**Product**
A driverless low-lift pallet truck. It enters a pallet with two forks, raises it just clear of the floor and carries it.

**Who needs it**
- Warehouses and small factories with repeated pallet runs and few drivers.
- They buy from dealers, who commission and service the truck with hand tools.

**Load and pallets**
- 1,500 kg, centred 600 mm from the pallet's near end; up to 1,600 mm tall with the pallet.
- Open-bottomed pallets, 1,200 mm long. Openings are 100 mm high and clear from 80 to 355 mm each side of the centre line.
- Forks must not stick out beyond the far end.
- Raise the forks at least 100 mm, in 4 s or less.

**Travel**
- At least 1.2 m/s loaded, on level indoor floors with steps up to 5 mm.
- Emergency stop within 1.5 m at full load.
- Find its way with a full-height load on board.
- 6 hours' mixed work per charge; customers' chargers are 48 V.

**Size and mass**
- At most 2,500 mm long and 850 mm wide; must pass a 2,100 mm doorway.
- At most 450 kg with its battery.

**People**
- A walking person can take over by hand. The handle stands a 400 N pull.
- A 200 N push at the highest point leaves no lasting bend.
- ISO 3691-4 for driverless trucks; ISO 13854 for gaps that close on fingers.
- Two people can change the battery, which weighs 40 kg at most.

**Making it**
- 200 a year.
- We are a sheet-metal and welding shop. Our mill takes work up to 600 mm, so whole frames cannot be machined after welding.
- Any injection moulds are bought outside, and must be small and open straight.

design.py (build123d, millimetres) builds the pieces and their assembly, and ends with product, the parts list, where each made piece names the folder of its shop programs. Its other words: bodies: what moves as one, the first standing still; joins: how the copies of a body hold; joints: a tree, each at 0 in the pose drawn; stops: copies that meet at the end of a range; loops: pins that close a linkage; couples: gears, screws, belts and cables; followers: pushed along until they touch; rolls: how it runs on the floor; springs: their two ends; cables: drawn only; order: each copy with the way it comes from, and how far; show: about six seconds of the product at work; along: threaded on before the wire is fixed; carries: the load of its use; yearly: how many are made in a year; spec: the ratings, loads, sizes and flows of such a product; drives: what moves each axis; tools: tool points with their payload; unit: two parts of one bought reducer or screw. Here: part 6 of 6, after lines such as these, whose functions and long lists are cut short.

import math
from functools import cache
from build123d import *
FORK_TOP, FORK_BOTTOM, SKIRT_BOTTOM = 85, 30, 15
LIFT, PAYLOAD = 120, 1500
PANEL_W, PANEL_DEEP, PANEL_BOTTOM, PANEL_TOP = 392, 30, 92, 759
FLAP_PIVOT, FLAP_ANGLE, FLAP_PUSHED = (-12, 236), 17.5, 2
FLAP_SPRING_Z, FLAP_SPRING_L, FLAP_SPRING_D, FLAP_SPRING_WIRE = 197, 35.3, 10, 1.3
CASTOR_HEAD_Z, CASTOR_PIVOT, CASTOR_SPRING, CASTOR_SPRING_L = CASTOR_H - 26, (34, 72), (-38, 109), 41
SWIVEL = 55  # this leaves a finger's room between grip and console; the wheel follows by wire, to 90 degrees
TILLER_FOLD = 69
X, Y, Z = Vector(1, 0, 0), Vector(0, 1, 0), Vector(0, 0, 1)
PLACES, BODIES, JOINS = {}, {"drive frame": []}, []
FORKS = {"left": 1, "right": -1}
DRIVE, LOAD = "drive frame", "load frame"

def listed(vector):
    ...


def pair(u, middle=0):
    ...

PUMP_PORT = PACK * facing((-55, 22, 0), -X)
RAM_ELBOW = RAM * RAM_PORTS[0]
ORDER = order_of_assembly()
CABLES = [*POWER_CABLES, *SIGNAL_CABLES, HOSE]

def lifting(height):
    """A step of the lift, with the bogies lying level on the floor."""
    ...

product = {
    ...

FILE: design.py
    "stops": [
        *[{"joint": "lift", "at": at, "between": ["Cylinder rod-1", "Cylinder barrel-1"]} for at in (0, LIFT)],
        {"joint": "flap", "at": 0, "between": ["Flap carrier-1", "Load shell-1"]}, {"joint": "flap", "at": FLAP_ANGLE - FLAP_PUSHED, "between": ["Flap carrier-1", "Load shell-1"]},
        {"joint": "tiller", "at": 0, "between": ["Tiller stem-1", "Tiller cross pin-2"]}, {"joint": "tiller", "at": TILLER_FOLD, "between": ["Tiller stem-1", "Tiller cross pin-1"]},
        *[{"joint": "tiller swivel", "at": at, "between": ["Dowel 6x20-1", "Tiller housing-1"]} for at in pair(SWIVEL)],
    ],
    "springs": [{"copy": "Flap spring-1", "from": [LOAD, [0, 0, FLAP_SPRING_Z]], "to": ["flap", [-FLAP_SPRING_L, 0, FLAP_SPRING_Z]]},
                *[{"copy": f"Castor spring-{k + 1}", "from": [f"{side} castor arm", listed(at.position)], "to": [f"{side} castor", listed(at.position + Z * CASTOR_SPRING_L)]}
                  for k, (side, at) in enumerate(zip(FORKS, PLACES["Castor spring"]))]],
    "drives": [
        {"joint": "traction", "by": ["Traction stator-1", "Traction rotor-1"], "rated": 64, "peak": 190, "speed": 700, "brake": True},
        {"joint": "steering", "by": ["Steering motor-1", "Steering rotor-1"], "rated": 190, "peak": 220, "speed": 90},
        {"joint": "lift", "by": ["Cylinder barrel-1", "Cylinder rod-1"], "rated": 24200, "peak": 24200, "speed": 40},  # 130 bar on the bore, less 5 % for its seals; the load and the pins ask 19 300
    ],
    "tools": [{"on": "Load shell-1", "at": [-PANEL_DEEP - 600, 0, FORK_TOP], "payload_kg": PAYLOAD}],
    "rolls": {"along": [1, 0, 0], "driven_by": "traction",
              "wheels": [["traction", "Drive tyre-1"], ["left castor wheel", "Castor tyre-1"], ["right castor wheel", "Castor tyre-2"],
                         *[[f"{side} {end} roller", f"Roller tyre-{2 * i + j + 1}"] for i, side in enumerate(FORKS) for j, end in enumerate(("front", "rear"))]]},
    # 48 V, 80 A, 160 A peak: battery and its 125 A fuse, plus through the isolator, two 16 mm2 leads, fuse block; plus goes out to the main contactor
    #   and back to the branch fuses. Two-core leads feed the traction drive (25 A, 80 A peak) and the steering drive (12 A, 36 A peak). The pump (35 A)
    #   has plus through its contactor and minus from the block. The charging socket goes to the battery's own management.
    # 24 V, 12 A: fuse block ahead of the main contactor, converter, up the mast to the fuse holder. The key works the converter's enable input through
    #   two cores of that lead, so nothing draws current with the key off. Five fused branches leave by the safety controller's terminals: its own with
    #   scanners, coils and drive logic; computer; lamp board; sensor hub; tiller and gauge.
    # Traction drive: motor, brake and encoder through slack coils on the steering axis; it also switches the pump contactor's coil.
    # Steering drive: motor, its encoder, the home switch, both lift end switches and the tiller's angle sensor. CAN joins both drives, safety controller,
    #   computer, tiller, hub and gauge.
    # Safety controller, in: key switch, stop button, both scanners, bumper, three trip edges, the tiller's brake switch and belly switch, the traction
    #   encoder's second output, and the steering and tiller angles by CANopen Safety. It picks the scanners' fields by speed and steering angle, down the
    #   flank that swings out. It holds the wheel to 0.3 m/s when steered past 30 degrees, and in fork-first travel, which no scanner covers.
    # Safety controller, out: the lowering valve (0.75 A) has no other supply than a safe output, which switches both its leads. Any trip shuts that valve,
    #   stops the motor on a ramp, then takes both drives' torque off and closes the brake; the stop button and the trip edges also drop the main
    #   contactor, and with it the pump.
    # Sensor hub: fork-tip sensors, flap switch and the battery's CAN. Computer: lidar, both cameras, screen, radio.
    # Lamp board (2 A fuse): head lamp, spot lamp, horn and both signal strips, each with its own amber channel. Throttle: lift rocker, horn button, and the belly switch's own cores.
    "cables": CABLES,
    "order": ORDER,
    "show": [{"move": {"traction": -360}, "seconds": 1.5}, *[lifting(LIFT * k / 6) for k in range(1, 7)],
             {"move": {"steering": 60, "tiller swivel": round(60 * SWIVEL / 90), "tiller": 45}, "seconds": 1}, {"move": {"steering": 0, "tiller swivel": 0, "tiller": 0}, "seconds": 1},
             {"move": {"traction": 0}, "seconds": 1.5}],
    "carries": [{"on": ["Left fork-1", "Right fork-1"], "newtons": round(PAYLOAD * 9.81)}],
    "spec": {"grams": 390000, "volts": 48, "run_hours": 6,
             "loads": [{"on": "Grip-1", "newtons": 400, "way": [1, 0, 0]}],
             "flows": [{"of": "oil", "bar": 130, "in": listed(PUMP_PORT.position), "out": listed(RAM_ELBOW.position), "bore": 4}]},
}
